Packaging and machine shops need a floor-standing six-axis palletizing robot arm. It lifts cartons, bags and rough workpieces from a conveyor or a machine and stacks them on a pallet, often tilted or turned on the way. Lifting by hand is too slow and hard on backs, and the larger arms on offer cost more than a 20 kg job can repay. The arm stands indoors in dust and occasional splashes. It goes on pedestals that customers already have, and runs from our present control cabinet, which isn't part of this job.

We machine and assemble in our own shop. Within a day's drive are foundries, forges, moulders, sheet-metal, gear, plastics, printing and finishing firms, and dealers in drives and bearings.

| Subject | Target or limit |
|---|---|
| Payload with gripper, at the tool face | 20 kg |
| Load in a hard lift, at the tool face | 490 N down |
| Reach, waist axis to wrist centre | 1,983 mm |
| Waist swing | at least 300° |
| Waist and shoulder speed | at least 160°/s |
| Repeatability | ±0.1 mm |
| Mass | at most 280 kg |
| Foot, with connectors | within 550 x 550 mm |
| Pedestal | four M16 on a 380 mm square; two Ø12 dowels 80 apart, 205 ahead of centre |
| Tool face | ISO 9409-1-63-4-M6; our grippers centre in its Ø40 H7 recess |
| Supply | 380 V, three-phase |
| Protection | IP54 |
| Safety | mechanical stops on the three main axes that survive full drive torque and catch a full-speed crash; no axis drops when power fails |
| Duty | two shifts a day; routine service on the pedestal |
| Volume | 300 a year |
| Works cost without cabinet | at most 9,000 USD |

The designer's answer:

**What the load asks of each joint**

1. *Lengths.* The shoulder stands 200 mm ahead of the waist axis and 415 up. The upper arm is 855 long. The forearm axis lies 155 above the elbow, and the wrist centre 915 ahead of it. Reach is 200 + 855 + √(915² + 155²) = 1,983 mm. The tool face is 147 beyond the wrist centre.

2. *Worst pose.* Stretched level, the tool face is 1.93 m from the shoulder, so the payload alone asks 20 × 9.81 × 1.93 = 379 N m. With the links I estimate 1,070 N m at J2, 365 at J3, 32 at J4 and 33 at J5. Each kilogram at the wrist costs J2 another 17.5 N m, so weight matters most at the far end.

**Carrying the arm from one side, without a balancer**

3. *No balancer.* A spring that took half of J2's load on a 100 mm lever would have to pull 5.4 kN, and needs pivots and guards. A 3 kW motor through 156:1 gives 9.55 × 156 × 0.85 = 1,266 N m continuously. That holds the arm, so the spring goes.

4. *One-sided upper arm.* The J2 motor lies on the shoulder axis and ends 219 mm from the centre plane. A second limb would have to pass outside it, making the arm over 400 mm wide. I hang the arm on the reducer's own angular-contact bearings instead.

5. *Iron up to the elbow, aluminium beyond.* Base, waist drum, turret and upper arm are ductile iron. An aluminium upper arm with the same walls would flex about 2.4 times as much. Elbow, forearm and wrist are A356, where weight has the longest lever.

**Drives that leave room for the cables**

6. *Reducers.* Planetary gearheads are cheaper, but their play is multiplied by nearly 2 m of reach. J1 to J3 get cycloidal reducers, J4 to J6 strain-wave ones.

| Joint | Motor | Total ratio | Rated / peak, N m | Speed, °/s |
|---|---|---|---|---|
| J1 | 2 kW | 123 | 587 / 1,763 | 160 |
| J2 | 3 kW | 156 | 1,266 / 3,798 | 160 |
| J3 | 2 kW | 121 | 600 / 1,500 | 200 |
| J4 | 600 W | 89 | 119 / 357 | 400 |
| J5 | 400 W | 108 | 82 / 178 | 330 |
| J6 | 400 W | 81 | 72 / 178 | 400 |

   J1 carries no weight but must swing an estimated 220 kg m². Its peak torque brings that to full speed in about 0.35 s.

7. *Hollow waist.* Leads outside the waist would sweep round the base through the whole swing. I set the J1 motor 100 mm off the axis, on a 77:23 spur stage, and run thirteen leads up a Ø54 sleeve. The price is gear play: 0.2 mm at the teeth, on a 77 mm radius and behind 36.75:1, is 0.14 mm at full reach. An encoder on the output would correct it; I leave it out to save cost, unless the repeatability test asks for it.

8. *Waist bearings.* I estimate the worst tilt in work at 3,250 N m; the bearings of the heavier reducer of this size bear 3,920. This holds only while the controller limits J2's acceleration torque to 1,000 N m. An emergency stop brings about 5,300 against 7,840, or 5,300 / (2 × 0.38) = 7.0 kN on each rear floor bolt. With the arm over a corner, one bolt takes 5,300 / 0.537 = 9.9 kN.

**A slim wrist with its motors on board**

9. *J5 and J6 motors.* Motors behind the elbow would need nested shafts and bevel gears through the forearm. Two 1.7 kg motors at the wrist cost J2 only about 57 N m, so they go there. J6's motor sits straight on its reducer.

10. *Belt for J5.* A motor on the J5 axis would stand 210 mm from the centre plane. I lay it across the forearm, 150 mm behind the axis, with a 24:32 belt; the cover then ends at 112 mm. A slotted plate with a jack screw sets the tension.

11. *Far side of the fork.* A screwed-on aluminium arm carries a 6811 bearing. Its outer ring floats, since the J5 reducer locates the wrist.

12. *J4.* The motor sits 55 mm off the axis with a 56:32 spur stage, so that four wrist leads pass through a Ø24 sleeve instead of wrapping round the forearm.

**Stops that are spent in a crash**

13. A rigid stop would pass a crash into the castings, so each stop has a cheap piece that yields. At J1 a steel tongue bends; the drive's peak of 11.4 kN asks 295 MPa of its 345. At J2 and J3 aluminium cups crush: J2's is Ø22 with a 4 mm wall, and bears (3,798 + 1,070) / 0.130 = 37 kN on 226 mm², or 166 MPa; J3's bears 169. Their 6063-T6 is sure to hold only about 170, which leaves no margin, so both walls must be thickened, and the screws and castings checked for the higher crushing force.

**Keeping thirteen leads alive**

14. The leads are gripped in the base and on the turret. J1 twists them over 500 mm or more: 170° / 0.5 m = 340° a metre, for leads made for 360. Nine cross J2 in a conduit. J6's flat leads lie in a clock-spring coil round J5, which bends them without twist, and are plugged at both ends.

**How each family is made at 300 a year**

- *Links and wrist covers:* sand castings, milled. Dies wouldn't repay themselves, and weldments would need many fitted pieces. Castings ask for draft and stock; links have about 3 mm on machined faces.
- *Forearm:* cast as a 400 mm tube and a fork. In one piece it would stand about 770 mm tall under the spindle.
- *Gears:* 16MnCr5, hobbed and case-hardened.
- *Tool flange and sleeves:* turned C45.
- *Brackets, washers and the J5 motor plate:* laser-cut steel. *Cable guides and combs:* acetal.
- *Coil cup and spool:* printed PA12, since their narrow curved slots would need costly tooling.
- *Bought:* motors with brakes and absolute encoders, reducers, bearings, belt, seals, conduit and connectors.

**Building it**

1. With the turret upside down, fit seal, stop pin, J1 reducer, sleeve, drum and base; turn it over.
2. Fit the J1 motor, then the J2 reducer, its stop, the harness bracket, the J2 motor and the upper arm.
3. Build the elbow with both its drives and hang it on the arm.
4. Join fork and tube and screw them to J4. Build the wrist with J6 and set it on the J5 reducer.
5. Fit the J5 motor and belt, then the support arm. Lay in and clamp the leads, close the covers and fill the grease.
6. Set each joint's zero with a 4 mm key in its paired notches.

**Servicing it**

- Grease plugs at J1 to J4 open to the outside; J5 and J6 have none. The encoder batteries have their own lid at the rear.
- Belt and J6's flat leads lie under two covers and change with the wrist in place. J5's brake holds only through the belt, so the gripper must be off and the wrist hanging straight down before the belt is slackened.
- A crushed cup comes off with one screw.

**Check against the brief**

- *Payload:* held by the drives, with its centre up to 200 mm ahead of the tool face. That adds 39 N m, so J2 then bears an estimated 1,109 of 1,266 N m and J5 72 of 82. Speeding up comes on top, so whether the motors stay cool isn't shown: the root-mean-square torque of a stacking cycle has to be worked out.
- *490 N:* to be tested. It asks J5 for 490 × 0.147 = 72 N m, plus the wrist's weight, of 178 peak; the castings need a proof load.
- *Reach:* met, 1,983 mm.
- *Swing:* met, 340°.
- *Speed:* met at J1, 160°/s with the motor at 3,280 of 5,000 rpm. J2's motor turns at 4,160, but lifting the full load that fast at full stretch takes about 1,070 × 2.79 / 0.85 = 3.5 kW, more than its rated 3 kW, so that is to be tested: unless the motor's short-time rating covers that, J2 needs a larger motor, within what the present cabinet can drive.
- *Repeatability:* to be tested. J1's gear play could use most of it when the approach direction changes. If the test fails, J1 needs a closer mesh or the output encoder.
- *Mass:* about 250 kg estimated; to be tested on a scale.
- *Foot:* met, 460 x 493 mm before the cabinet's plugs go on. These have 57 mm left, and must be measured with their cables.
- *Pedestal:* met, four Ø18 holes on a 380 mm square and two reamed Ø12 holes 80 apart, 205 ahead of centre.
- *Tool face:* missed in part. Holes and Ø40 recess are there, but the standard's outer Ø80 spigot isn't, so tools that centre on it don't fit. Our grippers centre in the recess, so the question to the buyer is whether the spigot may stay out. If not, the flange must be redrawn before release, as its screws, on Ø78, are in the way.
- *Supply:* met, 380 V motors. J2 draws 7 A, and 21 at the peak, to be compared with the present cabinet's drive.
- *IP54:* to be tested. The J5 and J6 plugs rely on the sealed wrist covers.
- *Safety:* to be tested. All six motors have brakes; J2's must hold 1,109 / 156 = 7.1 N m, to be confirmed by its maker. The cups at J2 and J3 need their thicker walls first. At 180°/s at J1 and J2 and 238 at J3, the stops' estimated margins would be thin: 1,300 J against 1,150 at J1, 1,230 against 1,170 at J2 and 560 against 550 at J3. So I limit the drives to 160°/s at J1 and J2 and 200 at J3, which takes 21% and 29% off the moving energy. They must also be set to cut out at the impact, since J2's peak torque would add 3,798 × 0.010 / 0.130 = 292 J for each 10 mm that its cup crushes.
- *Duty:* service on the pedestal missed in part, as J5 and J6 can't be regreased without opening the wrist; life to be tested. Both need a grease plug and outlet reached from outside, whose ways have to be worked out. The waist leads run near their twist limit.
- *Volume:* met in the choice of processes; none needs a hard die.
- *Cost:* not costed; quotes for drives, reducers and castings, and our own hours, have to be summed against the 9,000 USD. Sand castings, bought drives, no balancer and no output encoders serve it.

design.py (build123d, millimetres) builds the pieces and their assembly, and ends with product, the parts list, where each made piece names the folder of its shop programs. Its other words: bodies: what moves as one, the first standing still; joins: how the copies of a body hold; joints: a tree, each at 0 in the pose drawn; stops: copies that meet at the end of a range; couples: gears, screws, belts and cables; cables: drawn only; order: each copy with the way it comes from, and how far; show: about six seconds of the product at work; stands: false if it is held, hung or bolted down; mounted: what a wall, door or bench holds; yearly: how many are made in a year; spec: the ratings, loads, sizes and flows of such a product; drives: what moves each axis; tools: tool points with their payload; unit: two parts of one bought reducer or screw. Part 1 of 5:

FILE: design.py
"""Six-axis palletizing arm, 20 kg payload, 1,983 mm reach. x is forward, z up; the upper arm lies on the -y side."""

import math
from functools import cache
from typing import NamedTuple

from build123d import *


# ---------------------------------------------------------------- axes
SHOULDER_X, SHOULDER_Z = 200, 415
ARM_LENGTH = 855
ELBOW_RISE = 155
FOREARM_ROOT = 210  # J3 to the output face of the J4 reducer
FOREARM_LENGTH = 705  # that face to the wrist centre
FLANGE_REACH = 147  # wrist centre to the tool face
ELBOW_Z = SHOULDER_Z + ARM_LENGTH
FOREARM_Z = ELBOW_Z + ELBOW_RISE
WRIST_X = SHOULDER_X + FOREARM_ROOT + FOREARM_LENGTH
J1_RANGE, J2_RANGE, J3_RANGE = [-170, 170], [-100, 155], [-160, 82]  # J3 ends where the rolled wrist still clears the shoulder
OVERRUN, BUFFER_L, BUFFER_FLOOR = 1.5, 36, 3  # degrees from the end of J2's and J3's ranges to their buffers; a buffer's length and floor

# ---------------------------------------------------------------- shop sizes
STOCK = 3  # machining stock on castings
DRAFT, ROOF = 1.5, 1.1  # degrees of draft on the castings
LEAD = 0.5  # lead-in chamfer
PLAY, WIDE_PLAY, CLOSE_PLAY, PRESS = 0.04, 0.12, 0.02, 0.02  # play comes off every pilot; the seats of bearings are H7
SEAT_DOWEL_PLAY, BLOCK_DOWEL_PLAY = 0.5, 0.2  # a stop block's dowels are tight in the reducer's flange alone, and have this play in the link under it and in the block
FLOAT = 0.6  # end play behind the outer ring of a support bearing
FINE_PITCH = {8: 1, 12: 1.5, 25: 1.5, 32: 1.5}  # of grease plugs, glands and conduit fittings
PITCH = {3: 0.5, 4: 0.7, 5: 0.8, 6: 1, 8: 1.25, 10: 1.5, 12: 1.75}
TAP_DRILL = {3: 2.5, 4: 3.3, 5: 4.2, 6: 5, 8: 6.8, 10: 8.5, 12: 10.2}
CLEAR = {3: 3.4, 4: 4.5, 5: 5.5, 6: 6.6, 8: 9, 10: 11, 12: 13.5, 16: 18}
HEAD = {3: (5.5, 2.5), 4: (7, 3), 5: (8.5, 4), 6: (10, 5), 8: (13, 6), 10: (16, 8), 12: (18, 10)}  # ISO 4762: head, key
COUNTERSINK = {5: 11.2, 6: 13.4, 10: 22.4}  # ISO 10642
DRILL_POINT = 140
KEY = {14: (5, 2.3), 22: (6, 2.8)}  # DIN 6885: width, depth in the hub
BACKLASH = 0.1
CORD, GROOVE_W, GROOVE_H = 2, 2.7, 1.5  # O-rings in grooves, squeezed by a quarter
THIN_CORD, THIN_GROOVE_W = 1.5, 2.15
MARK_W, MARK_H = 4, 2  # zero marks: with a joint at zero, a 4 mm gauge key lies in the notches of both its links


def polar(r, angle, centre=(0, 0)):
    return (centre[0] + r * math.cos(math.radians(angle)), centre[1] + r * math.sin(math.radians(angle)))


def ring(r, count, first=0, centre=(0, 0)):
    return [polar(r, first + 360 * k / count, centre) for k in range(count)]


def groups(r, angles, middles=(90, 210, 330), centre=(0, 0)):
    return [polar(r, middle + angle, centre) for middle in middles for angle in angles]


def grid(us, vs):
    return [(u, v) for u in us for v in vs]


def shifted(points, by):
    return [(u + by[0], v + by[1], *rest) for u, v, *rest in points]


def rotated(points, angle):
    return [polar(math.hypot(u, v), math.degrees(math.atan2(v, u)) + angle) for u, v in points]


def flipped(points):
    return [(u, -v) for u, v in points]


# ---------------------------------------------------------------- modelling helpers
# A place on a face is (y, z), (x, z) or (x, y); a "way" is the side from which a tool or a screw comes.
WAY = {"+X": (1, 0, 0), "-X": (-1, 0, 0), "+Y": (0, 1, 0), "-Y": (0, -1, 0), "+Z": (0, 0, 1), "-Z": (0, 0, -1)}
CUT, KEEP = Mode.SUBTRACT, Mode.INTERSECT


def sign(way):
    return 1 if way[0] == "+" else -1


def point(way, level, at=(0, 0)):
    return {"X": (level, at[0], at[1]), "Y": (at[0], level, at[1]), "Z": (at[0], at[1], level)}[way[-1]]


def seat(way, level, at=(0, 0), turn=0):
    """The place on a face whose z looks along way."""
    return Plane(point(way, level, at), (0, 1, 0) if way[-1] == "X" else (1, 0, 0), WAY[way]).location * Location((0, 0, 0), (0, 0, turn))


def polygon(corners):
    """A sketch through corners (u, v) or (u, v, radius)."""
    with BuildSketch() as sketch:
        with BuildLine():
            Polyline([c[:2] for c in corners], close=True)
        make_face()
        for u, v, *radius in corners:
            if radius and radius[0]:
                fillet(sketch.vertices().sort_by_distance((u, v, 0))[0], radius[0])
    return sketch.sketch


def box(u0, u1, v0, v1, r):
    """The four corner circles of a rounded rectangle."""
    return [(u1 - r, v0 + r, r), (u1 - r, v1 - r, r), (u0 + r, v1 - r, r), (u0 + r, v0 + r, r)]


def grown(circles, by):
    return [(u, v, r + by) for u, v, r in circles]


def wrap(circles):
    """A band laid anticlockwise round circles (u, v, r): each circle with the angles at which the band meets and leaves it."""
    leave = [math.degrees(math.atan2(b[1] - a[1], b[0] - a[0]) - math.acos((a[2] - b[2]) / math.dist(a[:2], b[:2]))) for a, b in zip(circles, circles[1:] + circles[:1])]
    return [(c, leave[k - 1], leave[k - 1] + (leave[k] - leave[k - 1]) % 360) for k, c in enumerate(circles)]


def oval(circles):
    """The sketch inside that band."""
    with BuildSketch() as sketch:
        if len(circles) == 1:
            with Locations(Pos(*circles[0][:2]) * Rot(Z=-35)):
                Circle(circles[0][2])
        else:
            arcs = [[polar(c[2], angle, c) for angle in (a, (a + b) / 2, b)] for c, a, b in wrap(circles)]
            with BuildLine():
                for k, arc in enumerate(arcs):
                    Line(arcs[k - 1][2], arc[0])
                    ThreePointArc(*arc)
            make_face()
    return sketch.sketch


def sector(r0, r1, a0, a1, back=0):
    """The sketch of a piece of a ring; its ends lie parallel to the radii at a0 and a1, and back from them."""
    shorter = lambda r: math.degrees(math.asin(back / r))
    inner, outer = ([polar(r, angle) for angle in (a0 + shorter(r), (a0 + a1) / 2, a1 - shorter(r))] for r in (r0, r1))
    with BuildSketch() as sketch:
        with BuildLine():
            ThreePointArc(*outer)
            Line(outer[2], inner[2])
            ThreePointArc(*inner)
            Line(inner[0], outer[0])
        make_face()
    return sketch.sketch


def symmetric(half):
    return half + [(-u, *rest) for u, *rest in half[::-1]]


def prism(axis, start, end, sketch, draft=0, edge=0, mode=Mode.ADD):
    """Extrudes a sketch along an axis, with draft, and rounds the far edge."""
    way = ("+" if end > start else "-") + axis
    face = sketch.face().mirror(Plane.XZ) if way in ("-X", "+Y", "-Z") else sketch.face()
    with BuildPart() as feature:
        extrude(face if face.normal_at().Z > 0 else -face, abs(end - start), taper=draft)
        if edge:
            fillet(feature.faces().sort_by(Axis.Z)[-1].outer_wire().edges(), edge)
    add(feature.part.moved(seat(way, start)), mode=mode)


def roofed(axis, start, end, sketch, pull, edge=0, mode=Mode.ADD):
    """Extrudes a sketch along an axis that lies in the parting; both ends lean in from the parting, for draft."""
    far, ends = 400, (min(start, end), max(start, end))
    lean = min(far * math.tan(math.radians(ROOF)), (ends[1] - ends[0]) / 2 - 0.5)
    far, across = lean / math.tan(math.radians(ROOF)), next(k for k in "XYZ" if k not in (axis, pull))
    corners = [(ends[0], 0), (ends[0] + lean, -far), (ends[1] - lean, -far), (ends[1], 0), (ends[1] - lean, far), (ends[0] + lean, far)]
    with BuildPart() as feature:
        prism(axis, ends[0] - 1, ends[1] + 1, sketch)
        prism(across, -900, 900, polygon(corners if axis < pull else [c[::-1] for c in corners]), mode=KEEP)
        if edge:
            leaning = [f for f in feature.faces() if f.normal_at().dot(Vector(WAY["+" + axis])) * (end - start) > 0.9 * abs(end - start)]
            fillet(rim(leaning), edge)
    add(feature.part, mode=mode)


def rim(faces):
    """The edges round a patch of faces."""
    edges = [e for f in faces for e in f.edges()]
    return [e for e in edges if sum(e.is_same(other) for other in edges) == 1]


def spun(profile):
    """The solid of revolution about z of a profile (r, z) or (r, z, radius)."""
    with BuildPart() as feature:
        revolve(polygon(profile).face().moved(Plane.XZ.location), Axis.Z)
    return feature.part


def turned(axis, profile, at=(0, 0), mode=Mode.ADD):
    add(spun(profile).moved(seat("+" + axis, 0, at)), mode=mode)


def tube(r0, r1, z0, z1):
    return [(r0, z0), (r1, z0), (r1, z1), (r0, z1)]


class Holes(NamedTuple):
    """Holes from the face at level. kind: drill, flat, ream, tap or fine (tap); sink: diameter and height of a counterbore or spot face above that level; cone: a countersink's diameter."""

    way: str
    level: float
    at: list
    d: float
    depth: float
    kind: str = "drill"
    through: bool = False
    sink: tuple = None
    cone: float = 0

    @property
    def pitch(self):
        return {"tap": PITCH, "fine": FINE_PITCH}.get(self.kind, {}).get(self.d, 0)

    @property
    def drill(self):
        return {"tap": TAP_DRILL.get(self.d), "ream": round(self.d - 0.2, 1)}.get(self.kind, self.d - self.pitch)

    @property
    def drilled(self):
        return self.depth + (0 if self.through else 1 if self.kind == "ream" else 2 * self.pitch)

    @property
    def tip(self):
        return 0 if self.kind == "flat" else self.drill / 2 / math.tan(math.radians(DRILL_POINT / 2))

    def solids(self):
        r, up = self.d / 2, self.sink[1] if self.sink else 0.5
        mouth = [(self.sink[0] / 2, up), (self.sink[0] / 2, 0), (r, 0)] if self.sink else [(self.cone / 2 + up, up), (r, r - self.cone / 2)] if self.cone else [(r, up)]
        step = [] if self.kind in ("drill", "flat") else [(self.drill / 2, -self.depth), (self.drill / 2, -self.drilled)]
        end = [(r, -self.depth - 1), (0, -self.depth - 1)] if self.through else [(r, -self.depth), *step, (0, -self.drilled - self.tip)]
        hole = spun([(0, up), *mouth, *end])
        return [hole.moved(seat(self.way, self.level, p)) for p in self.at]

    def threads(self):
        return [thread(self.d, point(self.way, self.level, p), point(self.way, self.level - sign(self.way) * self.depth, p), pitch=self.pitch) for p in self.at] if self.pitch else []


class Bore(NamedTuple):
    """A round seat from top to floor. cast: the diameter of the hole before; lead: its chamfer, which marks a fit."""

    way: str
    top: float
    floor: float
    d: float
    at: tuple = (0, 0)
    cast: float = 0
    lead: float = 0

    def solids(self):
        r, depth = self.d / 2, abs(self.top - self.floor)
        mouth = [(r + self.lead, 0), (r, -self.lead)] if self.lead else [(r, 0)]
        return [spun([(0, 0), *mouth, (r, -depth), (0, -depth)]).moved(seat(self.way, self.top, self.at))]


class Spigot(NamedTuple):
    """A round boss from top to floor, with all that stands round it taken away out to the diameter clear."""

    way: str
    top: float
    floor: float
    d: float
    clear: float
    at: tuple = (0, 0)
    lead: float = 0

    def solids(self):
        r, depth = self.d / 2, abs(self.top - self.floor)
        mouth = [(r, -self.lead), (r - self.lead, 0)] if self.lead else [(r, 0)]
        return [spun([(self.clear / 2, 0), (self.clear / 2, -depth), (r, -depth), *mouth]).moved(seat(self.way, self.top, self.at))]


class Pocket(NamedTuple):
    """A face or a recess inside the band round circles, from top to floor."""

    way: str
    top: float
    floor: float
    circles: list

    def solids(self):
        with BuildPart() as feature:
            prism(self.way[-1], self.floor, self.top, oval(self.circles))
        return [feature.part]


class Slot(Pocket):
    """A narrow recess between two equal circles."""


def zero_mark(way, level, r0, r1, angle, centre=(0, 0), depth=MARK_H):
    """A notch along a radius."""
    return Slot(way, level + sign(way), level - sign(way) * depth, [(*polar(r, angle, centre), MARK_W / 2) for r in (r0, r1)])


class Pin(NamedTuple):
    """A dowel that clocks a link. Half of it is pressed into the part that carries it, unless held says otherwise."""

    d: int
    length: int
    at: tuple
    held: float = 0

    @property
    def depth(self):
        return self.held or self.length / 2

    def mirrored(self):
        return self._replace(at=flipped([self.at])[0])

    def seat(self, way, level):
        return Holes(way, level, [self.at], self.d, self.depth, "flat")

    def hole(self, way, level, centre=(0, 0), depth=0, through=False):
        return Holes(way, level, shifted([self.at], centre), self.d, depth or self.length - self.depth + 1, "ream", through)

    def tight_hole(self, way, level, depth=0, through=False):
        """In a link that carries it: P7, from an undersize reamer."""
        return Holes(way, level, [self.at], self.d - PRESS, depth or self.depth, "ream", through)

    def slip_hole(self, way, level):
        """In a reducer that its head slides into."""
        return self.hole(way, level)._replace(kind="flat")


class Groove(NamedTuple):
    """The groove of an O-ring in a face, with its middle at radius r."""

    way: str
    level: float
    r: float
    at: tuple = (0, 0)

    def solids(self):
        return [spun(tube(self.r - GROOVE_W / 2, self.r + GROOVE_W / 2, -GROOVE_H, 0)).moved(seat(self.way, self.level, self.at))]


class Buffer(NamedTuple):
    """A cup of soft aluminium at each end of a stop block, with its axis at radius r and at a height above the reducer's flange."""

    d: float
    wall: float
    bolt: int
    r: float
    height: float

    def outside(self):
        return [(self.d / 2 - LEAD, BUFFER_L), (self.d / 2, BUFFER_L - LEAD), (self.d / 2, 0)]

    def seats(self, tips):
        """On the block's ends, so that each cup stands square to the radius at its tip."""
        return [Rot(Z=tip) * seat(way, -sign(way) * BUFFER_L, (self.r, self.height)) for tip, way in zip(tips, ("-Y", "+Y"))]

    def tapped(self):
        return Holes("+Z", 0, [(0, 0)], self.bolt, 2 * self.bolt, "tap")


def machine(cuts):
    """Takes the named faces, bores and holes out of the part that is being built."""
    for cut in cuts.values():
        add(cut.solids(), mode=CUT)


def thread(d, start, end, male=False, pitch=None):
    return {"male": male, "d": d, "pitch": pitch or PITCH[d], "from": list(start), "to": list(end)}


def threads(cuts):
    return [t for cut in cuts.values() if isinstance(cut, Holes) for t in cut.threads()]


def keyway(d, start, end, mode=CUT, under=0):
    """The room of a parallel key on the +x side of a shaft along z."""
    width, depth = KEY[d]
    prism("Z", start, end, polygon(tube(0, d / 2 + depth - 8 * under, under / 2 - width / 2, width / 2 - under / 2)), mode=mode)


def teeth(module, count):
    """The sketch of an involute spur gear of 20 degrees, with a tooth on +x."""
    pitch, pressure = module * count / 2, math.radians(20)
    base, root, tip = pitch * math.cos(pressure), pitch - 1.25 * module, pitch + module
    involute = lambda r: math.tan(math.acos(base / r)) - math.acos(base / r)
    half = lambda r: math.degrees((math.pi * module / 2 - BACKLASH) / (2 * pitch) + involute(pitch) - involute(max(r, base)))
    radii = [root, (root + tip) / 2, tip]
    with BuildSketch() as sketch:
        with BuildLine():
            for k in range(count):
                middle = 360 * k / count
                rise, fall = ([polar(r, middle + side * half(r)) for r in radii] for side in (-1, 1))
                ThreePointArc(*rise)
                Line(rise[-1], fall[-1])
                ThreePointArc(*fall)
                Line(fall[0], polar(root, middle + 360 / count - half(root)))
        make_face()
    return sketch.sketch


# ---------------------------------------------------------------- servo motors (z = 0 on the mounting face, the shaft toward -z)
class Frame(NamedTuple):
    side: float
    flange: float
    notch: float
    pilot: float
    pilot_h: float
    bolt: int
    bolt_r: float
    shaft: int
    shoulder: float
    shaft_l: float
    end_screw: int
    cap: float
    cap_l: float

    def bolts(self, centre=(0, 0)):
        return ring(self.bolt_r, 4, 45, centre)


FRAME_130 = Frame(130, 12, 22, 110, 5, 8, 72.5, 22, 7, 58, 6, 76, 36)
FRAME_60 = Frame(60, 8, 10, 50, 3, 5, 35, 14, 4, 30, 5, 54, 30)
POWER_THREAD, SIGNAL_THREAD, PLUG_PITCH, PLUG_DEPTH, SOCKET_SPAN = 23, 12, 1, 5, 28
MOTOR_SEAL, SMALL_MOTOR_SEAL, SHORT_LEAD = 60, 28, 0.3  # radii of the O-rings in the faces that the motors lie on; the lead-in for the small motors' short pilot
# The wrist's latching connectors have two rows at 3 mm pitch: 6 poles for power and brake, 8 for the encoder. z = 0 where their halves meet.
INLINE_PITCH, INLINE_COLUMNS, INLINE_H, INLINE_L, INLINE_GRIP, INLINE_NOSE = 3, (3, 4), 9, 20, 14, 8
INLINE_W = [(columns + 1) * INLINE_PITCH for columns in INLINE_COLUMNS]
SIDE_HEADERS, REAR_HEADERS, HEADER_POCKET = (-8.5, 8.5), grid((-5,), (-7.5, 7.5)), box(-14, 2, -17, 17, 3)


class Motor(NamedTuple):
    frame: Frame
    stator: float  # where the stator housing ends
    length: float  # where the brake ends and the encoder begins
    headers: str = ""  # "side" or "rear": latching headers in place of round sockets

    def sockets(self):
        """Power and encoder socket on the +x side: thread, height of the mouth, place along the motor."""
        f = self.frame
        if f is FRAME_130:
            return [(POWER_THREAD, f.side / 2 + 8, self.length - 20), (SIGNAL_THREAD, f.cap / 2 + 6, self.length + f.cap_l / 2)]
        return [(SIGNAL_THREAD, f.side / 2 + 2, self.length + along) for along in (-SOCKET_SPAN / 2, SOCKET_SPAN / 2)]

    def header(self, k):
        """Where a plug meets the power or the encoder header; z looks into the motor."""
        if self.headers == "rear":
            return seat("-Z", self.length + self.frame.cap_l, REAR_HEADERS[k], 90)
        return seat("-X", self.frame.side / 2 + INLINE_NOSE, (0, self.length + SIDE_HEADERS[k]), 90)

    def socket_thread(self, k):
        d, mouth, along = self.sockets()[k]
        return [] if self.headers else [thread(d, (mouth, 0, along), (mouth - PLUG_DEPTH - 2, 0, along), pitch=PLUG_PITCH)]

    def shaft_thread(self):
        f = self.frame
        return [thread(f.end_screw, (0, 0, -f.shaft_l), (0, 0, -f.shaft_l + 3 * f.end_screw))]


MOTOR_3000 = Motor(FRAME_130, 131, 171)
MOTOR_2000 = Motor(FRAME_130, 109, 149)
MOTOR_600 = Motor(FRAME_60, 92, 120)
MOTOR_400_REAR, MOTOR_400_SIDE = (Motor(FRAME_60, 68, 96, headers) for headers in ("rear", "side"))


def motor_section(f):
    """A square with a notch at each corner, down which the screws and the driver pass."""
    a, b = f.side / 2, f.side / 2 - f.notch
    corner = [(a, b, f.side / 60), (b, b, f.notch / 2.5), (b, a, f.side / 60)]
    return polygon([(u * c - v * s, u * s + v * c, r) for c, s in ((1, 0), (0, 1), (-1, 0), (0, -1)) for u, v, r in corner])


def socket(motor, k):
    if motor.headers:
        add(make_inline_socket(k, INLINE_NOSE + 5).moved(motor.header(k)))
    else:
        d, mouth, along = motor.sockets()[k]
        turned("X", tube(0, d / 2 + 1.5, mouth - 10, mouth), (0, along))
        turned("X", tube(0, d / 2, mouth - PLUG_DEPTH - 2, mouth), (0, along), CUT)


@cache
def make_motor(motor):
    f = motor.frame
    play, lead = (PLAY, LEAD) if f is FRAME_130 else (CLOSE_PLAY, SHORT_LEAD)
    half, pilot, shaft, bore = f.side / 2, f.pilot / 2 - play / 2, f.shaft / 2 + 4, f.side / 4
    with BuildPart() as housing:
        prism("Z", 0, f.flange, oval(box(-half, half, -half, half, f.side / 10)))
        prism("Z", f.flange, motor.stator, motor_section(f))
        turned("Z", [(0, 0), (pilot, 0), (pilot, lead - f.pilot_h), (pilot - lead, -f.pilot_h), (0, -f.pilot_h)])
        turned("Z", [(0, -f.pilot_h), (shaft + 0.05, -f.pilot_h), (shaft + 0.05, 16), (bore, 16), (bore, motor.stator - 10), (shaft + 0.05, motor.stator - 10), (shaft + 0.05, motor.stator), (0, motor.stator)], mode=CUT)
        machine({"bolts": Holes("-Z", 0, f.bolts(), CLEAR[f.bolt], f.flange, through=True)})
    return housing.part


@cache
def make_rotor(motor):
    f = motor.frame
    r, journal, magnets = f.shaft / 2 - 0.01, f.shaft / 2 + 4, f.side / 4 - 0.6
    with BuildPart() as rotor:
        turned("Z", [(0, -f.shaft_l), (r - LEAD, -f.shaft_l), (r, LEAD - f.shaft_l), (r, -f.shoulder), (journal, -f.shoulder), (journal, 16.2), (magnets, 16.2), (magnets, motor.stator - 10.2),
                     (journal, motor.stator - 10.2), (journal, motor.length - 4), (4, motor.length - 4), (4, motor.length + 12), (0, motor.length + 12)])
        keyway(f.shaft, 3 - f.shaft_l, -f.shoulder - 3, Mode.ADD, PLAY)
        turned("Z", tube(0, f.end_screw / 2, -f.shaft_l, 3 * f.end_screw - f.shaft_l), mode=CUT)
    return rotor.part


@cache
def make_brake(motor):
    f = motor.frame
    with BuildPart() as brake:
        prism("Z", motor.stator, motor.length, motor_section(f))
        turned("Z", [(0, motor.stator), (f.shaft / 2 + 4.3, motor.stator), (f.shaft / 2 + 4.3, motor.length - 3), (4.5, motor.length - 3), (4.5, motor.length), (0, motor.length)], mode=CUT)
        if motor.headers != "rear":
            socket(motor, 0)
    return brake.part


@cache
def make_encoder(motor):
    f = motor.frame
    with BuildPart() as encoder:
        turned("Z", [(4.2, motor.length), (f.cap / 2, motor.length), (f.cap / 2, motor.length + f.cap_l, 5), (0, motor.length + f.cap_l), (0, motor.length + 14), (4.2, motor.length + 14)])
        if motor.headers == "rear":
            prism("Z", motor.length + f.cap_l, motor.length + f.cap_l - INLINE_NOSE - 1, oval(HEADER_POCKET), mode=CUT)
            socket(motor, 0)
        socket(motor, 1)
    return encoder.part


PLUG_LENGTH = {POWER_THREAD: 60, SIGNAL_THREAD: 45}


@cache
def make_plug(d):
    """A straight plug: coupling nut, body and cable gland."""
    r, length = d / 2, PLUG_LENGTH[d]
    with BuildPart() as plug:
        turned("Z", [(0, -PLUG_DEPTH), (r - LEAD, -PLUG_DEPTH), (r, LEAD - PLUG_DEPTH), (r, 0), (r + 1.5, 0), (r + 1.5, 0.3 * length), (r + 0.5, 0.3 * length), (r + 0.5, 0.8 * length), (0.8 * r, length), (0, length)])
    return plug.part


def inline_nose(k, play):
    """The plug's nose, keyed by one cut corner."""
    u, v = INLINE_W[k] / 2 - 1.2 + play, INLINE_H / 2 - 1.2 + play
    return polygon([(-u, -v), (u, -v), (u, v - 2), (u - 2, v), (-u, v)])


@cache
def make_inline_socket(k, length=INLINE_L):
    with BuildPart() as housing:
        prism("Z", 0, length, polygon(tube(-INLINE_W[k] / 2, INLINE_W[k] / 2, -INLINE_H / 2, INLINE_H / 2)))
        prism("Z", 0, INLINE_NOSE, inline_nose(k, 0.05), mode=CUT)
        prism("X", -1.5, 1.5, polygon([(INLINE_H / 2, 1), (INLINE_H / 2 + 1, 3), (INLINE_H / 2, 3)]))  # catch of the latch
    return housing.part


@cache
def make_inline_plug(k):
    top = INLINE_H / 2
    with BuildPart() as plug:
        prism("Z", 0, -INLINE_GRIP, polygon(tube(-INLINE_W[k] / 2, INLINE_W[k] / 2, -top, top)))
        prism("Z", 0, INLINE_NOSE, inline_nose(k, 0))
        prism("X", -2, 2, polygon([(top, -6), (top, -4), (top + 1.2, -4), (top + 1.2, 3.1), (top + 0.2, 3.1), (top + 1.2, 5), (top + 2.2, 5), (top + 2.2, -10), (top + 1.2, -10), (top + 1.2, -6)]))  # latch
    return plug.part


# ---------------------------------------------------------------- cycloidal reducers (z = 0 on the output face, the input toward +z)
class Cycloid(NamedTuple):
    output: float  # radii: output flange, case, case flange, centre bore
    case: float
    flange: float
    bore: float
    nose: float  # heights: where the case begins, its flange from and to, where it ends
    flange0: float
    flange1: float
    end: float
    bearing: float  # width of each main bearing
    bolt: int
    bolts: tuple
    taps: tuple  # (size, depth, places) in the output face
    ratio: float
    rated: float  # N m: running, and while speeding up
    peak: float
    seal: float  # radius of the O-ring in the output face, inside the bolts
    case_pin: Pin
    output_pin: Pin
    outlets: tuple = ()  # grease ways through the output face, each with an O-ring
    reamed: tuple = ()  # holes of the screws' size through the case flange, for dowels

    def level(self, part):
        return round(part * self.end)

    def cuts(self):
        return {d: Holes("-Z", 0, list(at), d, depth, "tap") for d, depth, at in self.taps}


J1_MOTOR_ANGLE, J1_CENTRES = 114, 100
J1_MOTOR = polar(J1_CENTRES, J1_MOTOR_ANGLE)
J1_CASE_BOLTS = [p for k, p in enumerate(ring(116.5, 16, J1_MOTOR_ANGLE)) if k % 8]  # none under the pinion
J1_OUTPUT_BOLTS = groups(61, (-22, 0, 22), (30, 150, 270))
J2_CASE_BOLTS = ring(119, 16)
J2_CASE_HOLES = ring(119, 8, 11.25)  # reamed holes between the screws; the first takes the dowel
J2_SMALL_BOLTS = groups(88, [12.7 * (k - 2.5) for k in range(6)])
J2_LARGE_BOLTS = groups(68, (-10, 10))
J3_CASE_BOLTS = ring(86.5, 16)
J3_CASE_HOLES = [polar(86.5, angle) for angle in (213.75, 281.25)]
J3_OUTPUT_BOLTS = groups(54, (-15, 0, 15)) + groups(40, (-10.5, 10.5))
J1_OUTLET, J3_OUTLET, OUTLET_D, OUTLET_SEAL = (0, 68), (0, -48), 6, 7
J1_CASE_PIN, J1_OUTPUT_PIN = Pin(8, 20, polar(116.5, J1_MOTOR_ANGLE + 180)), Pin(8, 20, polar(61, 330))
J2_CASE_PIN, J2_OUTPUT_PIN = Pin(10, 28, J2_CASE_HOLES[0], 18), Pin(8, 20, (0, -70))
J3_CASE_PIN, J3_OUTPUT_PIN = Pin(6, 16, polar(86.5, 191.25)), Pin(8, 20, polar(50, 150))
J1_GEAR = Cycloid(86, 99.5, 125, 37.6, 8, 34, 58, 68, 12, 10, tuple(J1_CASE_BOLTS), ((12, 23, tuple(J1_OUTPUT_BOLTS)),), 36.75, 1176, 2940, 35, J1_CASE_PIN, J1_OUTPUT_PIN, (J1_OUTLET,))
J2_GEAR = Cycloid(100, 107, 130, 19, 12, 60, 78, 90, 11, 10, tuple(J2_CASE_BOLTS), ((8, 16, tuple(flipped(J2_SMALL_BOLTS))), (12, 22, tuple(flipped(J2_LARGE_BOLTS)))), 156, 1600, 4000, 25,
                  J2_CASE_PIN.mirrored(), J2_OUTPUT_PIN.mirrored(), reamed=tuple(flipped(J2_CASE_HOLES)))
J3_GEAR = Cycloid(68, 78, 95, 19, 8, 38, 54, 67, 8, 8, tuple(J3_CASE_BOLTS), ((8, 16.5, tuple(flipped(J3_OUTPUT_BOLTS))),), 121, 600, 1500, 25,
                  J3_CASE_PIN.mirrored(), J3_OUTPUT_PIN.mirrored(), tuple(flipped([J3_OUTLET])), tuple(flipped(J3_CASE_HOLES)))


def carrier_posts(g):
    return [(*p, (0.8 * g.output - g.bore) / 2 - 3) for p in ring((0.8 * g.output + g.bore) / 2, 3, 30)]


@cache
def make_cycloid_case(g):
    r, inner = g.case - PLAY / 2, g.output + 0.3
    with BuildPart() as case:
        turned("Z", [(inner, g.nose), (r, g.nose), (r, g.flange0), (g.flange - 1, g.flange0), (g.flange, g.flange0 + 1), (g.flange, g.flange1), (r, g.flange1), (r, g.end - 1), (r - 1, g.end), (inner, g.end),
                     (inner, g.level(0.71)), (inner - 4, g.level(0.71)), (inner - 4, g.level(0.42)), (inner, g.level(0.42))])
        turned("Z", tube(g.case - GROOVE_H, g.case + 1, g.flange1 + 3, g.flange1 + 3 + GROOVE_W), mode=CUT)
        machine({"bolts": Holes("-Z", g.flange0, g.bolts, CLEAR[g.bolt], g.flange1 - g.flange0, through=True)})
        if g.reamed:
            machine({"dowels": Holes("-Z", g.flange0, g.reamed, g.bolt, g.flange1 - g.flange0, through=True)})
        if g.case_pin.at not in g.reamed:
            machine({"dowel": g.case_pin.seat("+Z", g.flange1)})
    return case.part


@cache
def make_cycloid_carrier(g):
    r, hub = g.output - PLAY / 2, 0.85 * g.output
    with BuildPart() as carrier:
        turned("Z", [(g.bore, 0), (r - LEAD, 0), (r, LEAD), (r, g.level(0.42) - g.bearing), (hub, g.level(0.42) - g.bearing), (hub, g.level(0.43)), (g.bore, g.level(0.43))])
        turned("Z", [(g.bore, g.level(0.7)), (hub, g.level(0.7)), (hub, g.level(0.71) + g.bearing), (0.9 * r, g.level(0.71) + g.bearing), (0.9 * r, g.end), (g.bore, g.end)])
        for post in carrier_posts(g):
            prism("Z", g.level(0.43), g.level(0.7), oval([post]))
        if g is J1_GEAR:
            turned("Z", [(J1_SLEEVE_D / 2, 0), (g.bore, 0), (g.bore, 12), (J1_SLEEVE_D / 2, 12)])  # pilot of the sleeve
        for at in g.outlets:
            turned("Z", tube(0, OUTLET_D / 2, 0, g.level(0.43)), at, CUT)
            turned("Z", tube(OUTLET_SEAL - GROOVE_W / 2, OUTLET_SEAL + GROOVE_W / 2, 0, GROOVE_H), at, CUT)
        machine({"seal": Groove("-Z", 0, g.seal), "dowel": g.output_pin.seat("-Z", 0), **g.cuts()})
    return carrier.part


@cache
def make_main_bearing(g):
    """An angular-contact ball bearing, drawn as one ring."""
    r0, r1, width = 0.85 * g.output, g.output + 0.2, g.bearing
    with BuildPart() as bearing:
        turned("Z", [(r0, 0), (r0 + 3, 0), (r1 - 5, 1), (r1, 1), (r1, width - 0.2), (r0 + 3, width - 0.2), (r0 + 3, width), (r0, width)])
        turned("Z", tube(r1 - 4.5, r1 + 1, 0, 0.2), mode=CUT)
    return bearing.part


@cache
def make_cycloid_disc(g):
    with BuildPart() as disc:
        turned("Z", tube(g.bore + 1, g.output - 4.5, 0, (g.level(0.7) - g.level(0.43)) / 2 - 0.5))  # without its lobes and cranks, and carried round with the output
        for post in carrier_posts(g):
            prism("Z", 0, g.end, oval([post]), mode=CUT)
    return disc.part


@cache
def make_input_gear(length):
    """The reducer's input gear, with z = 0 on the motor's face; without its teeth."""
    f = FRAME_130
    with BuildPart() as gear:
        turned("Z", [(f.shaft / 2 + LEAD, -f.shoulder), (18, -f.shoulder), (18, -f.shaft_l - 4), (12, -f.shaft_l - 8), (12, -length), (CLEAR[6] / 2, -length), (CLEAR[6] / 2, -f.shaft_l - 1),
                     (f.shaft / 2, -f.shaft_l - 1), (f.shaft / 2, -f.shoulder - LEAD)])
        keyway(f.shaft, -f.shaft_l - 1, -f.shoulder)
    return gear.part


J2_INPUT, J3_INPUT = 91, 76  # lengths of the input gears
J1_WHEEL_SEAT, J1_WHEEL_BORE, J1_WHEEL_BOLTS = 80, 80, ring(48, 6)
J1_INPUT_TAPS = {"wheel": Holes("+Z", J1_WHEEL_SEAT, J1_WHEEL_BOLTS, 5, 7.5, "tap", True)}


def make_hollow_input():
    """The centre shaft of the J1 reducer; without its teeth."""
    bore, r, pilot, journal = J1_SLEEVE_D / 2 + 2, J1_BEARING[0] / 2, J1_WHEEL_BORE / 2 - PLAY / 2, J1_BEARING_Z - J1_FACE
    under, end = J1_WHEEL_SEAT - J1_INPUT_TAPS["wheel"].depth, journal + J1_BEARING[2] - 0.5
    with BuildPart() as shaft:
        turned("Z", [(bore, 12.2), (r, 12.2), (r, under), (55, under), (55, J1_WHEEL_SEAT), (pilot, J1_WHEEL_SEAT), (pilot, journal - LEAD), (pilot - LEAD, journal), (r, journal), (r, end - LEAD), (r - LEAD, end), (bore, end)])
        machine(J1_INPUT_TAPS)
    return shaft.part


# ---------------------------------------------------------------- strain-wave reducers (z = 0 on the output face, the input toward +z)
class Wave(NamedTuple):
    output: float  # radii: output, case, generator, centre bore of the output
    case: float
    cam: float
    bore: float
    nose: float  # the case from and to
    end: float
    bolt: int
    bolts: tuple
    tap: int
    taps: tuple
    ratio: float  # one more than as sold, since the flexspline stands and the circular spline turns
    rated: float  # N m: running, and while speeding up
    peak: float
    case_pin: Pin
    output_pin: Pin
    case_seal: float = 0  # radii of the O-rings in the back of the case and in the output face, inside the bolts
    output_seal: float = 0

    def cuts(self):
        return {"output": Holes("-Z", 0, list(self.taps), self.tap, 2 * self.tap + 3, "tap")}


J4_CASE_BOLTS, J4_OUTPUT_BOLTS = ring(79, 12, 15), ring(62, 12)
WRIST_CASE_BOLTS = ring(51, 12, 15)
J5_OUTPUT_BOLTS = groups(41, (-15, 0, 15), (90, 270))  # above and below the J6 motor
J6_OUTPUT_BOLTS = ring(39, 8, 22.5)
# The output pins are pressed into forearm, wrist body and tool flange and slide into the reducers, so that no press bears on the crossed rollers
J4_CASE_PIN, J4_OUTPUT_PIN = Pin(5, 12, (-79, 0)), Pin(5, 12, polar(62, 165), 7)
J5_CASE_PIN, J5_OUTPUT_PIN = Pin(4, 10, (-51, 0)), Pin(4, 10, (38, 0), 6)
J6_CASE_PIN, J6_OUTPUT_PIN = Pin(4, 20, (-51, 0), 6), Pin(4, 12, (-39, 0), 7)  # the first passes through the motor plate
J4_GEAR = Wave(70, 85, 49, 15, 20, 42, 6, tuple(J4_CASE_BOLTS), 6, tuple(J4_OUTPUT_BOLTS), 51, 178, 523, J4_CASE_PIN, J4_OUTPUT_PIN.mirrored(), 70)
J5_GEAR = Wave(45, 55, 30, 0, 5, 31, 4, tuple(WRIST_CASE_BOLTS), 5, tuple(J5_OUTPUT_BOLTS), 81, 82, 178, J5_CASE_PIN, J5_OUTPUT_PIN)  # sealed as sold
J6_GEAR = Wave(45, 55, 30, 6, 5, 31, 4, tuple(WRIST_CASE_BOLTS), 4, tuple(J6_OUTPUT_BOLTS), 81, 82, 178, J6_CASE_PIN, J6_OUTPUT_PIN, 29.5, 11)
J4_PILOT, J4_PILOT_H = 88, 4
J5_PILOT, J5_PILOT_H = 60, 3
J4_SLEEVE_BOLTS = ring(21, 4, 45)
J4_SLEEVE_TAPS = {"sleeve": Holes("-Z", -J4_PILOT_H, J4_SLEEVE_BOLTS, 3, 7, "tap")}


@cache
def make_flexspline(g):
    """The hat-shaped flexspline with the outer ring of the crossed-roller bearing."""
    r, inner, back = g.case - PLAY / 2, g.output + 0.2, g.end - 4
    with BuildPart() as case:
        turned("Z", [(inner, g.nose), (r - LEAD, g.nose), (r, g.nose + LEAD), (r, g.end - LEAD), (r - LEAD, g.end), (g.cam - 14, g.end), (g.cam - 14, back), (g.cam + 0.2, back), (g.cam + 0.2, 9), (g.cam + 1.2, 9), (g.cam + 1.2, back), (inner, back)])
        if g is J6_GEAR:  # a pilot like the motor's: one bore of the motor plate centres both
            pilot, top = FRAME_60.pilot / 2 - CLOSE_PLAY / 2, g.end + FRAME_60.pilot_h
            turned("Z", [(g.cam - 14, g.end), (pilot, g.end), (pilot, top - SHORT_LEAD), (pilot - SHORT_LEAD, top), (g.cam - 14, top)])
        dowel = g.case_pin.seat("-Z", g.nose) if g is J5_GEAR else g.case_pin.seat("+Z", g.end)
        machine({"bolts": Holes("-Z", g.nose, g.bolts, CLEAR[g.bolt], g.end - g.nose, through=True), "dowel": dowel})
        turned("Z", tube(g.output, g.output + 2, g.end - 14, g.end - 7), mode=CUT)  # race of the rollers
        if g.case_seal:
            machine({"seal": Groove("+Z", g.end, g.case_seal)})
    return case.part


@cache
def make_circular_spline(g):
    """The circular spline with the inner ring of the crossed-roller bearing and the output face."""
    r, back = g.output - PLAY / 2, g.end - 4.2
    with BuildPart() as output:
        turned("Z", [(g.bore, 0), (r - LEAD, 0), (r, LEAD), (r, back), (g.cam + 1.5, back), (g.cam + 1.5, 5.5), (g.bore, 5.5)])
        turned("Z", tube(g.output - 4, g.output + 1, g.end - 14, g.end - 7), mode=CUT)
        if g is J4_GEAR:
            pilot = J4_PILOT / 2 - PLAY / 2
            turned("Z", [(g.bore, 0), (pilot, 0), (pilot, LEAD - J4_PILOT_H), (pilot - LEAD, -J4_PILOT_H), (g.bore, -J4_PILOT_H)])
            machine(J4_SLEEVE_TAPS)
        if g is J5_GEAR:
            machine({"pilot": Bore("-Z", 0, J5_PILOT_H + 0.5, J5_PILOT, lead=LEAD)})
        if g.output_seal:
            machine({"seal": Groove("-Z", 0, g.output_seal)})
        machine({**g.cuts(), "dowel": g.output_pin.slip_hole("-Z", 0)})
    return output.part


@cache
def make_crossed_rollers(g):
    with BuildPart() as rollers:
        turned("Z", tube(g.output - 4, g.output + 1.95, g.end - 13.95, g.end - 7.05))
    return rollers.part


J4_INPUT_END, J4_WHEEL_BORE, J4_WHEEL_BOLTS = 87, 42, ring(26.5, 6)
J4_INPUT_TAPS = {"wheel": Holes("+Z", J4_INPUT_END, J4_WHEEL_BOLTS, 4, 10, "tap")}
J5_INPUT_SHOULDER, J5_INPUT_END = 35, 49
J5_INPUT_TAPS = {"pulley": Holes("+Z", J5_INPUT_END, [(0, 0)], 5, 14, "tap")}


@cache
def make_wave_generator(g):
    hub, f = g.cam - 14.1, FRAME_60
    cam = [(hub, 6), (hub, 9), (g.cam, 9), (g.cam, 20), (hub, 20)]
    with BuildPart() as generator:
        if g is J4_GEAR:  # hollow, with a pilot for the wheel and a journal for the bearing behind it
            pilot, journal, shoulder = J4_WHEEL_BORE / 2 - PLAY / 2, J4_BEARING[0] / 2, FOREARM_ROOT - J4_ROOM_X
            end = shoulder + J4_BEARING[2] - 0.5
            turned("Z", [(17, 6), *cam, (hub, g.end + 2), (31, g.end + 6), (31, J4_INPUT_END), (pilot, J4_INPUT_END), (pilot, shoulder - SHORT_LEAD), (pilot - SHORT_LEAD, shoulder), (journal, shoulder),
                         (journal, end - LEAD), (journal - LEAD, end), (17, end)])
            machine(J4_INPUT_TAPS)
        elif g is J5_GEAR:  # with a keyed shaft for the pulley
            r = f.shaft / 2 - 0.01
            turned("Z", [(0, 6), *cam, (hub, J5_INPUT_SHOULDER), (r, J5_INPUT_SHOULDER), (r, J5_INPUT_END - LEAD), (r - LEAD, J5_INPUT_END), (0, J5_INPUT_END)])
            keyway(f.shaft, J5_INPUT_SHOULDER + 1, J5_INPUT_END - 1, Mode.ADD, PLAY)
            machine(J5_INPUT_TAPS)
        else:  # bored for the motor's shaft
            top = g.end + ADAPTER_T - f.shoulder
            turned("Z", [(CLEAR[5] / 2, 6), *cam, (hub, top), (f.shaft / 2 + LEAD, top), (f.shaft / 2, top - LEAD), (f.shaft / 2, 8.5), (CLEAR[5] / 2, 8.5)])
            keyway(f.shaft, 8.5, top)
    return generator.part


# ---------------------------------------------------------------- standard parts
CLINCH_HOLE, WASHER_T, SPACER_H, GREASE_PLUG_L, GLAND_THREAD = 6.4, 0.8, 3, 8, 9
LUG_T, LUG_L, EARTH_D = 1, 20, 3
CAPTIVE = {4: (8, 0.8), 5: (10, 1), 6: (12, 1.6)}  # ISO 10673 washers: outside, thickness
GLAND_D, GLAND_L, GLAND_LEADS = 25, 30, grid((-4, 4), (-4, 4))  # the J4 gland
BUNDLE_D = 23  # the eight leads of J3 to J6 and the earth lead, packed close
# The conduit over J2 is of nominal width 29. Each of its fittings has z = 0 on the plate that it stands in
CONDUIT_D, CONDUIT_DEPTH, FITTING_THREAD, FITTING_THREAD_L, FITTING_R, FITTING_KEY, LOCKNUT_T = 34.5, 25, 32, 15, 21, 41, 7
FITTING_L, BEND_NECK, BEND_R, BEND_ANGLE, BEND_LEG = 55, 9, 38, 45, 32
AT_BEND_END = Pos(BEND_R, 0, BEND_NECK) * Rot(Y=BEND_ANGLE) * Pos(X=-BEND_R)
BUSHING_L, BUSHING_LIP, REAR_HOLE, REAR_BUSH = 10, 3, 30, (44, 30)


@cache
def make_screw(d, length):
    """ISO 4762."""
    head, key = HEAD[d]
    end = min(0.12 * d, 0.6)
    with BuildPart() as screw:
        turned("Z", [(0, -length), (d / 2 - end, -length), (d / 2, end - length), (d / 2, 0), (head / 2, 0), (head / 2, 0.9 * d), (head / 2 - 0.1 * d, d), (0, d)])
        prism("Z", 0.45 * d, d, polygon(ring(key / math.sqrt(3), 6)), mode=CUT)
    return screw.part


@cache
def make_washer_screw(d, length):
    """ISO 4762 with a captive washer; z = 0 under the washer."""
    outside, thickness = CAPTIVE[d]
    with BuildPart() as screw:
        add(make_screw(d, length).moved(Pos(Z=thickness)))
        turned("Z", tube(0, outside / 2, 0, thickness))
    return screw.part


@cache
def make_button_screw(d, length):
    """ISO 7380."""
    head, high, key = {3: (5.7, 1.65, 2), 4: (7.6, 2.2, 2.5), 5: (9.5, 2.75, 3), 6: (10.5, 3.3, 4)}[d]
    end = min(0.12 * d, 0.6)
    with BuildPart() as screw:
        turned("Z", [(0, -length), (d / 2 - end, -length), (d / 2, end - length), (d / 2, 0), (head / 2, 0), (head / 2, 0.45 * high, 0.3 * high), (0.62 * key, high), (0, high)])
        prism("Z", 0.35 * high, high, polygon(ring(key / math.sqrt(3), 6)), mode=CUT)
    return screw.part


@cache
def make_sunk_screw(d, length):
    """ISO 10642."""
    head, key, end = COUNTERSINK[d], {5: 3, 6: 4, 10: 6}[d], min(0.12 * d, 0.6)
    with BuildPart() as screw:
        turned("Z", [(0, -length), (d / 2 - end, -length), (d / 2, end - length), (d / 2, (d - head) / 2), (head / 2, 0), (0, 0)])
        prism("Z", -0.38 * d, 0, polygon(ring(key / math.sqrt(3), 6)), mode=CUT)
    return screw.part


@cache
def make_grease_plug():
    """DIN 906 M8 x 1; its taper, which seals and locks it, is drawn straight."""
    with BuildPart() as plug:
        turned("Z", [(0, -GREASE_PLUG_L), (3.4, -GREASE_PLUG_L), (4, 0.6 - GREASE_PLUG_L), (4, 0), (0, 0)])
        prism("Z", -3.5, 0, polygon(ring(4 / math.sqrt(3), 6)), mode=CUT)
    return plug.part


def make_jack_bolt():
    """ISO 4017 M4 x 30."""
    with BuildPart() as bolt:
        turned("Z", [(0, -30), (1.5, -30), (2, -29.5), (2, 0), (0, 0)])
        prism("Z", 0, 2.8, polygon(ring(7 / math.sqrt(3), 6)))
    return bolt.part


def make_jack_nut():
    """ISO 4032 M4."""
    with BuildPart() as nut:
        prism("Z", 0, 3.2, polygon(ring(7 / math.sqrt(3), 6)))
        turned("Z", tube(0, 2, 0, 3.2), mode=CUT)
    return nut.part


def make_clinch_nut():
    """Self-clinching nut M5."""
    with BuildPart() as nut:
        turned("Z", [(2.5, -0.9), (CLINCH_HOLE / 2, -0.9), (CLINCH_HOLE / 2, 0), (4.35, 0), (4.35, 2), (2.5, 2)])
    return nut.part


@cache
def make_washer(bore, outside, thickness):
    with BuildPart() as washer:
        turned("Z", tube(bore / 2, outside / 2, 0, thickness))
    return washer.part


def make_gland():
    """Polyamide cable gland M12 x 1.5, IP68, closed on its lead."""
    with BuildPart() as gland:
        prism("Z", 0, 3.5, polygon(ring(15 / math.sqrt(3), 6)))
        turned("Z", [(0, -GLAND_THREAD), (6, -GLAND_THREAD), (6, 5.5), (8.4, 5.5), (8.4, 17, 3), (6, 22), (0, 22)])
        turned("Z", [(0, -GLAND_THREAD), (3.5, -GLAND_THREAD), (3.5, 16), (EARTH_D / 2, 16), (EARTH_D / 2, 22), (0, 22)], mode=CUT)
    return gland.part


def make_wrist_gland():
    """Polyamide cable gland M25 x 1.5, IP68, with a slit insert that is closed on the four wrist leads."""
    r = GLAND_D / 2
    with BuildPart() as gland:
        prism("Z", 0, 5, polygon(ring(29 / math.sqrt(3), 6, 30)))
        turned("Z", [(0, -GLAND_THREAD), (r, -GLAND_THREAD), (r, 9), (15.5, 9), (15.5, GLAND_L - 6, 4), (r, GLAND_L), (0, GLAND_L)])
        turned("Z", tube(0, 10, -GLAND_THREAD, GLAND_L - 12), mode=CUT)
        for lead, at in zip(WRIST_LEADS, flipped(GLAND_LEADS)):
            turned("Z", tube(0, LEADS[lead][0] / 2, 0, GLAND_L), at, CUT)
    return gland.part


def fitting_foot():
    """Thread and hexagon of a conduit fitting."""
    prism("Z", 0, BEND_NECK, polygon(ring(FITTING_KEY / math.sqrt(3), 6)))
    turned("Z", [(0, -FITTING_THREAD_L), (FITTING_THREAD / 2 - 1, -FITTING_THREAD_L), (FITTING_THREAD / 2, 1 - FITTING_THREAD_L), (FITTING_THREAD / 2, 0), (0, 0)])


def conduit_socket(length, bore):
    """The profile of a fitting's end, with the seat of the conduit."""
    return [(bore / 2, 0), (FITTING_R, 0), (FITTING_R, length, 1.5), (CONDUIT_D / 2, length), (CONDUIT_D / 2, length - CONDUIT_DEPTH), (bore / 2, length - CONDUIT_DEPTH)]


def make_straight_fitting():
    """Its insert is closed on the leads, and its socket lets the conduit swivel."""
    with BuildPart() as fitting:
        fitting_foot()
        add(spun(conduit_socket(FITTING_L - BEND_NECK, BUNDLE_D)).moved(Pos(Z=BEND_NECK)))
        turned("Z", [(0, -FITTING_THREAD_L), (BUNDLE_D / 2 + 2, -FITTING_THREAD_L), (BUNDLE_D / 2, 0), (BUNDLE_D / 2, BEND_NECK), (0, BEND_NECK)], mode=CUT)
    return fitting.part

def make_bent_fitting():
    """It leans toward +x."""
    bore = BUNDLE_D + 2
    with BuildPart() as fitting:
        fitting_foot()
        turned("Z", tube(0, bore / 2, -FITTING_THREAD_L, BEND_NECK), mode=CUT)
        with BuildSketch(Plane.XY.offset(BEND_NECK)):
            Circle(FITTING_R - 3)
            Circle(bore / 2, mode=CUT)
        revolve(axis=Axis((BEND_R, 0, BEND_NECK), (0, 1, 0)), revolution_arc=BEND_ANGLE)
        add(spun(conduit_socket(BEND_LEG, bore)).moved(AT_BEND_END))
    return fitting.part


def make_locknut():
    with BuildPart() as nut:
        prism("Z", 0, LOCKNUT_T, polygon(ring(FITTING_KEY / math.sqrt(3), 6)))
        turned("Z", tube(0, FITTING_THREAD / 2, 0, LOCKNUT_T), mode=CUT)
    return nut.part


def make_sleeve_bushing():
    """Its rounded lip keeps the leads off the steel; z = 0 under the lip."""
    r = J1_SLEEVE_BORE / 2
    with BuildPart() as bushing:
        turned("Z", [(r - 3, -BUSHING_L), (r - LEAD, -BUSHING_L), (r, LEAD - BUSHING_L), (r, 0), (r + BUSHING_LIP, 0), (r + BUSHING_LIP, BUSHING_LIP), (r - 3, BUSHING_LIP, 5)])
    return bushing.part


def make_rear_bush():
    """A slit rubber bush whose flared bore eases the wrist leads into the hood; drawn as it is before it is squeezed."""
    (d, length), neck = REAR_BUSH, REAR_HOLE / 2 + 0.3
    with BuildPart() as bush:
        turned("Z", [(10, -REAR_COVER_T), (neck - 1, -REAR_COVER_T), (neck, 1 - REAR_COVER_T), (neck, 0), (d / 2, 0), (d / 2, length, 3), (d / 2 - 5, length), (10, length / 3, 40)])
    return bush.part


def make_entry_frame():
    """A split cable entry frame with its gasket and slit inserts, which grip each lead."""
    with BuildPart() as frame:
        prism("Z", 0, ENTRY_T, oval(ENTRY_FRAME), edge=1)
        machine({"bolts": Holes("-Z", 0, ENTRY_BOLTS, CLEAR[5], ENTRY_T, through=True)})
        for lead, at in ENTRY_LEADS.items():
            turned("Z", tube(0, LEADS[lead][0] / 2, 0, ENTRY_T), flipped([at])[0], CUT)
    return frame.part


@cache
def make_earth_lug():
    """Ring terminal DIN 46234, with its barrel along x."""
    with BuildPart() as lug:
        prism("Z", 0, LUG_T, oval([(0, 0, 5), (LUG_L - 8, 0, 2)]))
        turned("X", tube(0, 2.5, LUG_L - 8, LUG_L), (0, 2.6))
        machine({"bolt": Holes("-Z", 0, [(0, 0)], 5.3, LUG_T, through=True)})
    return lug.part


@cache
def make_dowel(d, length):
    """ISO 2338, or hardened, ISO 8734."""
    end = min(0.12 * d, 0.6)
    with BuildPart() as dowel:
        turned("Z", [(0, 0), (d / 2 - end, 0), (d / 2, end), (d / 2, length - end), (d / 2 - end, length), (0, length)])
    return dowel.part


@cache
def make_diamond_pin(d, length, held):
    """Round where it is pressed in. Its head has play, and is relieved along x to two lands, each a fifth of its diameter wide."""
    r, head, end = d / 2, (d - PLAY) / 2, min(0.12 * d, 0.6)
    with BuildPart() as pin:
        turned("Z", [(0, held), (head, held), (head, length - end), (head - end, length), (0, length)])
        prism("Z", held, length, polygon(symmetric([(r / 5, -r), (0.7 * r, 0), (r / 5, r)])), mode=KEEP)
        turned("Z", [(0, 0), (r - end, 0), (r, end), (r, held), (0, held)])
    return pin.part


@cache
def make_o_ring(bore, cord=CORD):
    with BuildPart() as o_ring:
        Torus((bore + cord) / 2, cord / 2)
    return o_ring.part


@cache
def make_shaft_seal(shaft, outside, width):
    """DIN 3760 A; its open side, at +z, faces the grease."""
    r0, r1 = shaft / 2, outside / 2
    with BuildPart() as seal:
        turned("Z", [(r0 + 1, 0), (r1, 0), (r1, width), (r1 - 1.5, width), (r1 - 1.5, 2), (r0 + 2.5, 2), (r0 + 2.5, width - 1), (r0 + 1, width - 1), (r0 - 0.2, width - 2.5), (r0 + 1, width - 4)])
    return seal.part


@cache
def make_bearing_ring(bore, outside, width, outer):
    """A ball bearing's inner ring, or its outer ring with balls and seals."""
    r0, r1 = bore / 2, outside / 2
    race, groove = r0 + 0.3 * (r1 - r0), (0.3 * width, 0.7 * width)
    with BuildPart() as bearing:
        if outer:
            turned("Z", [(race + 0.05, 0.3), (r1 - 3, 0.3), (r1 - 3, 0), (r1, 0), (r1, width), (r1 - 3, width), (r1 - 3, width - 0.3), (race + 0.05, width - 0.3)])
            turned("Z", tube(race - 1, race + 1, *groove))
        else:
            turned("Z", tube(r0, race, 0, width))
            turned("Z", tube(race - 1.05, race, groove[0] - 0.02, groove[1] + 0.02), mode=CUT)
    return bearing.part


# ---------------------------------------------------------------- base (origin on the floor, on J1)
PLATE, PLATE_T, PLATE_CORNER = 230, 20, 40
HUB_TOP, HUB_R, HUB_FOOT_R = 88, 138, 160
HUB_CEILING, HUB_BORE = 68, 160
POST_X, POST_W, POST_Y, POST_TOP, POST_WEB = 86, 32, 206, 83, 172
BOX_FRONT, BOX_Y, BOX_TOP, BOX_WALL = -168, 162, 118, 11
TUNNEL_Y, TUNNEL_CEILING = 85, 51
RIB_ANGLE, RIB_R, RIB_T = 30, 237, 13
STOP_R, DRUM_R = 154, 132.5
ANCHORS = grid((-190, 190), (-190, 190))  # M16 floor bolts
DRUM_BOLTS, DRUM_BOLT_SEAT = ring(105, 12, 15), HUB_CEILING + 4
PANEL_Z, PANEL_WINDOW = 58, box(-132, 132, 21, 105, 12)
PANEL_BOLTS = grid((-142, 142), (27, 99))
# The box and the tunnel are a closed room for the terminals. What falls down the J1 sleeve stays beyond its bulkhead, and drains under the sole.
BOX_FLOOR, BULKHEAD_X, BULKHEAD_T, ENTRY_Z, ENTRY_T = 7, -128, 11, 29, 17
ENTRY_FRAME, ENTRY_WINDOW, ENTRY_BOLTS = box(-74, 74, -19, 19, 4), box(-58, 58, -14, 14, 4), grid((-65, 65), (0,))  # about the frame's middle
BASE_EARTH, EARTH_SEAT = (-68, 66), BOX_FRONT - BOX_WALL - 2
BLOCK_X, BLOCK_SEAT, BLOCK_FOOT, BLOCK_SPAN, STOP_PLATE = -149, 61, 41, 56, 25.4  # the stop block stands in a pocket
GUSSET_Y, GUSSET_T, GUSSET_TOE, GUSSET_TOP = 49, 8, -150, 110
DRUM_PIN = Pin(8, 20, (105, 0))
WEB_SLOT, WEB_SLOT_Z = [(x, POST_WEB + 10, 25) for x in (-30, 30)], (21, 25)
BASE_CUTS = {
    "sole": Pocket("-Z", -STOCK, 0, box(-PLATE - 20, PLATE + 20, -PLATE - 20, PLATE + 20, 20)),
    "drum bolts": Holes("-Z", DRUM_BOLT_SEAT, DRUM_BOLTS, CLEAR[12], HUB_TOP - DRUM_BOLT_SEAT, through=True, sink=(21, 5)),
    "drum seat": Bore("+Z", HUB_TOP + STOCK, HUB_TOP, 2 * HUB_R + 6, cast=HUB_BORE - 2 * STOCK),
    "block seat": Pocket("+Z", HUB_TOP, BLOCK_SEAT, box(BLOCK_X - 18.5, BLOCK_X + 18.5, -BLOCK_FOOT - 0.3, BLOCK_FOOT + 0.3, 6.5)),
    "drum pilot": Bore("+Z", HUB_TOP, HUB_CEILING - 1, HUB_BORE, cast=HUB_BORE - 2 * STOCK, lead=1),
    "anchor seats": Holes("+Z", PLATE_T, ANCHORS, 34, 2, "flat"),
    "anchors": Holes("-Z", 0, ANCHORS, CLEAR[16], PLATE_T, through=True),
    "floor dowels": Holes("-Z", 0, grid((205,), (-40, 40)), 12, PLATE_T, "ream", True),
    "levelling holes": Holes("+Z", PLATE_T, grid((-135, 135), (-207, 207)), 8, PLATE_T + STOCK, "tap", True),
    "drum dowel": DRUM_PIN.hole("+Z", HUB_TOP),
    "block bolts": Holes("+Z", BLOCK_SEAT, grid((BLOCK_X,), (-BLOCK_SPAN / 2, BLOCK_SPAN / 2)), 10, BLOCK_SEAT - TUNNEL_CEILING, "tap", True),  # their screws go in with thread sealant
    "near web slot": Pocket("+Z", *WEB_SLOT_Z[::-1], [(x, -y, r) for x, y, r in WEB_SLOT]),
    "far web slot": Pocket("+Z", *WEB_SLOT_Z[::-1], WEB_SLOT),
    "drain": Slot("-Z", 0, 4, [(0, y, 7) for y in (POST_WEB - 25, PLATE + 5)]),
    "entry bolts": Holes("-X", BULKHEAD_X, shifted(ENTRY_BOLTS, (0, ENTRY_Z)), 5, BULKHEAD_T, "tap", True),
    "earth bolt": Holes("-X", EARTH_SEAT, [BASE_EARTH], 5, 12, "tap", sink=(24, STOCK + 1)),  # its spot face is masked from the paint
    "panel seat": Pocket("-X", -PLATE - 2 * STOCK, -PLATE, box(-PLATE, PLATE, -20, BOX_TOP + 20, 20)),
    "panel bolts": Holes("-X", -PLATE, PANEL_BOLTS, 5, BOX_WALL + 1, "tap", True),
    **{f"fork bolts {way}": Holes(way, sign(way) * POST_Y, grid((-POST_X, POST_X), (39, 70)), 10, 20, "tap") for way in ("-Y", "+Y")},
}
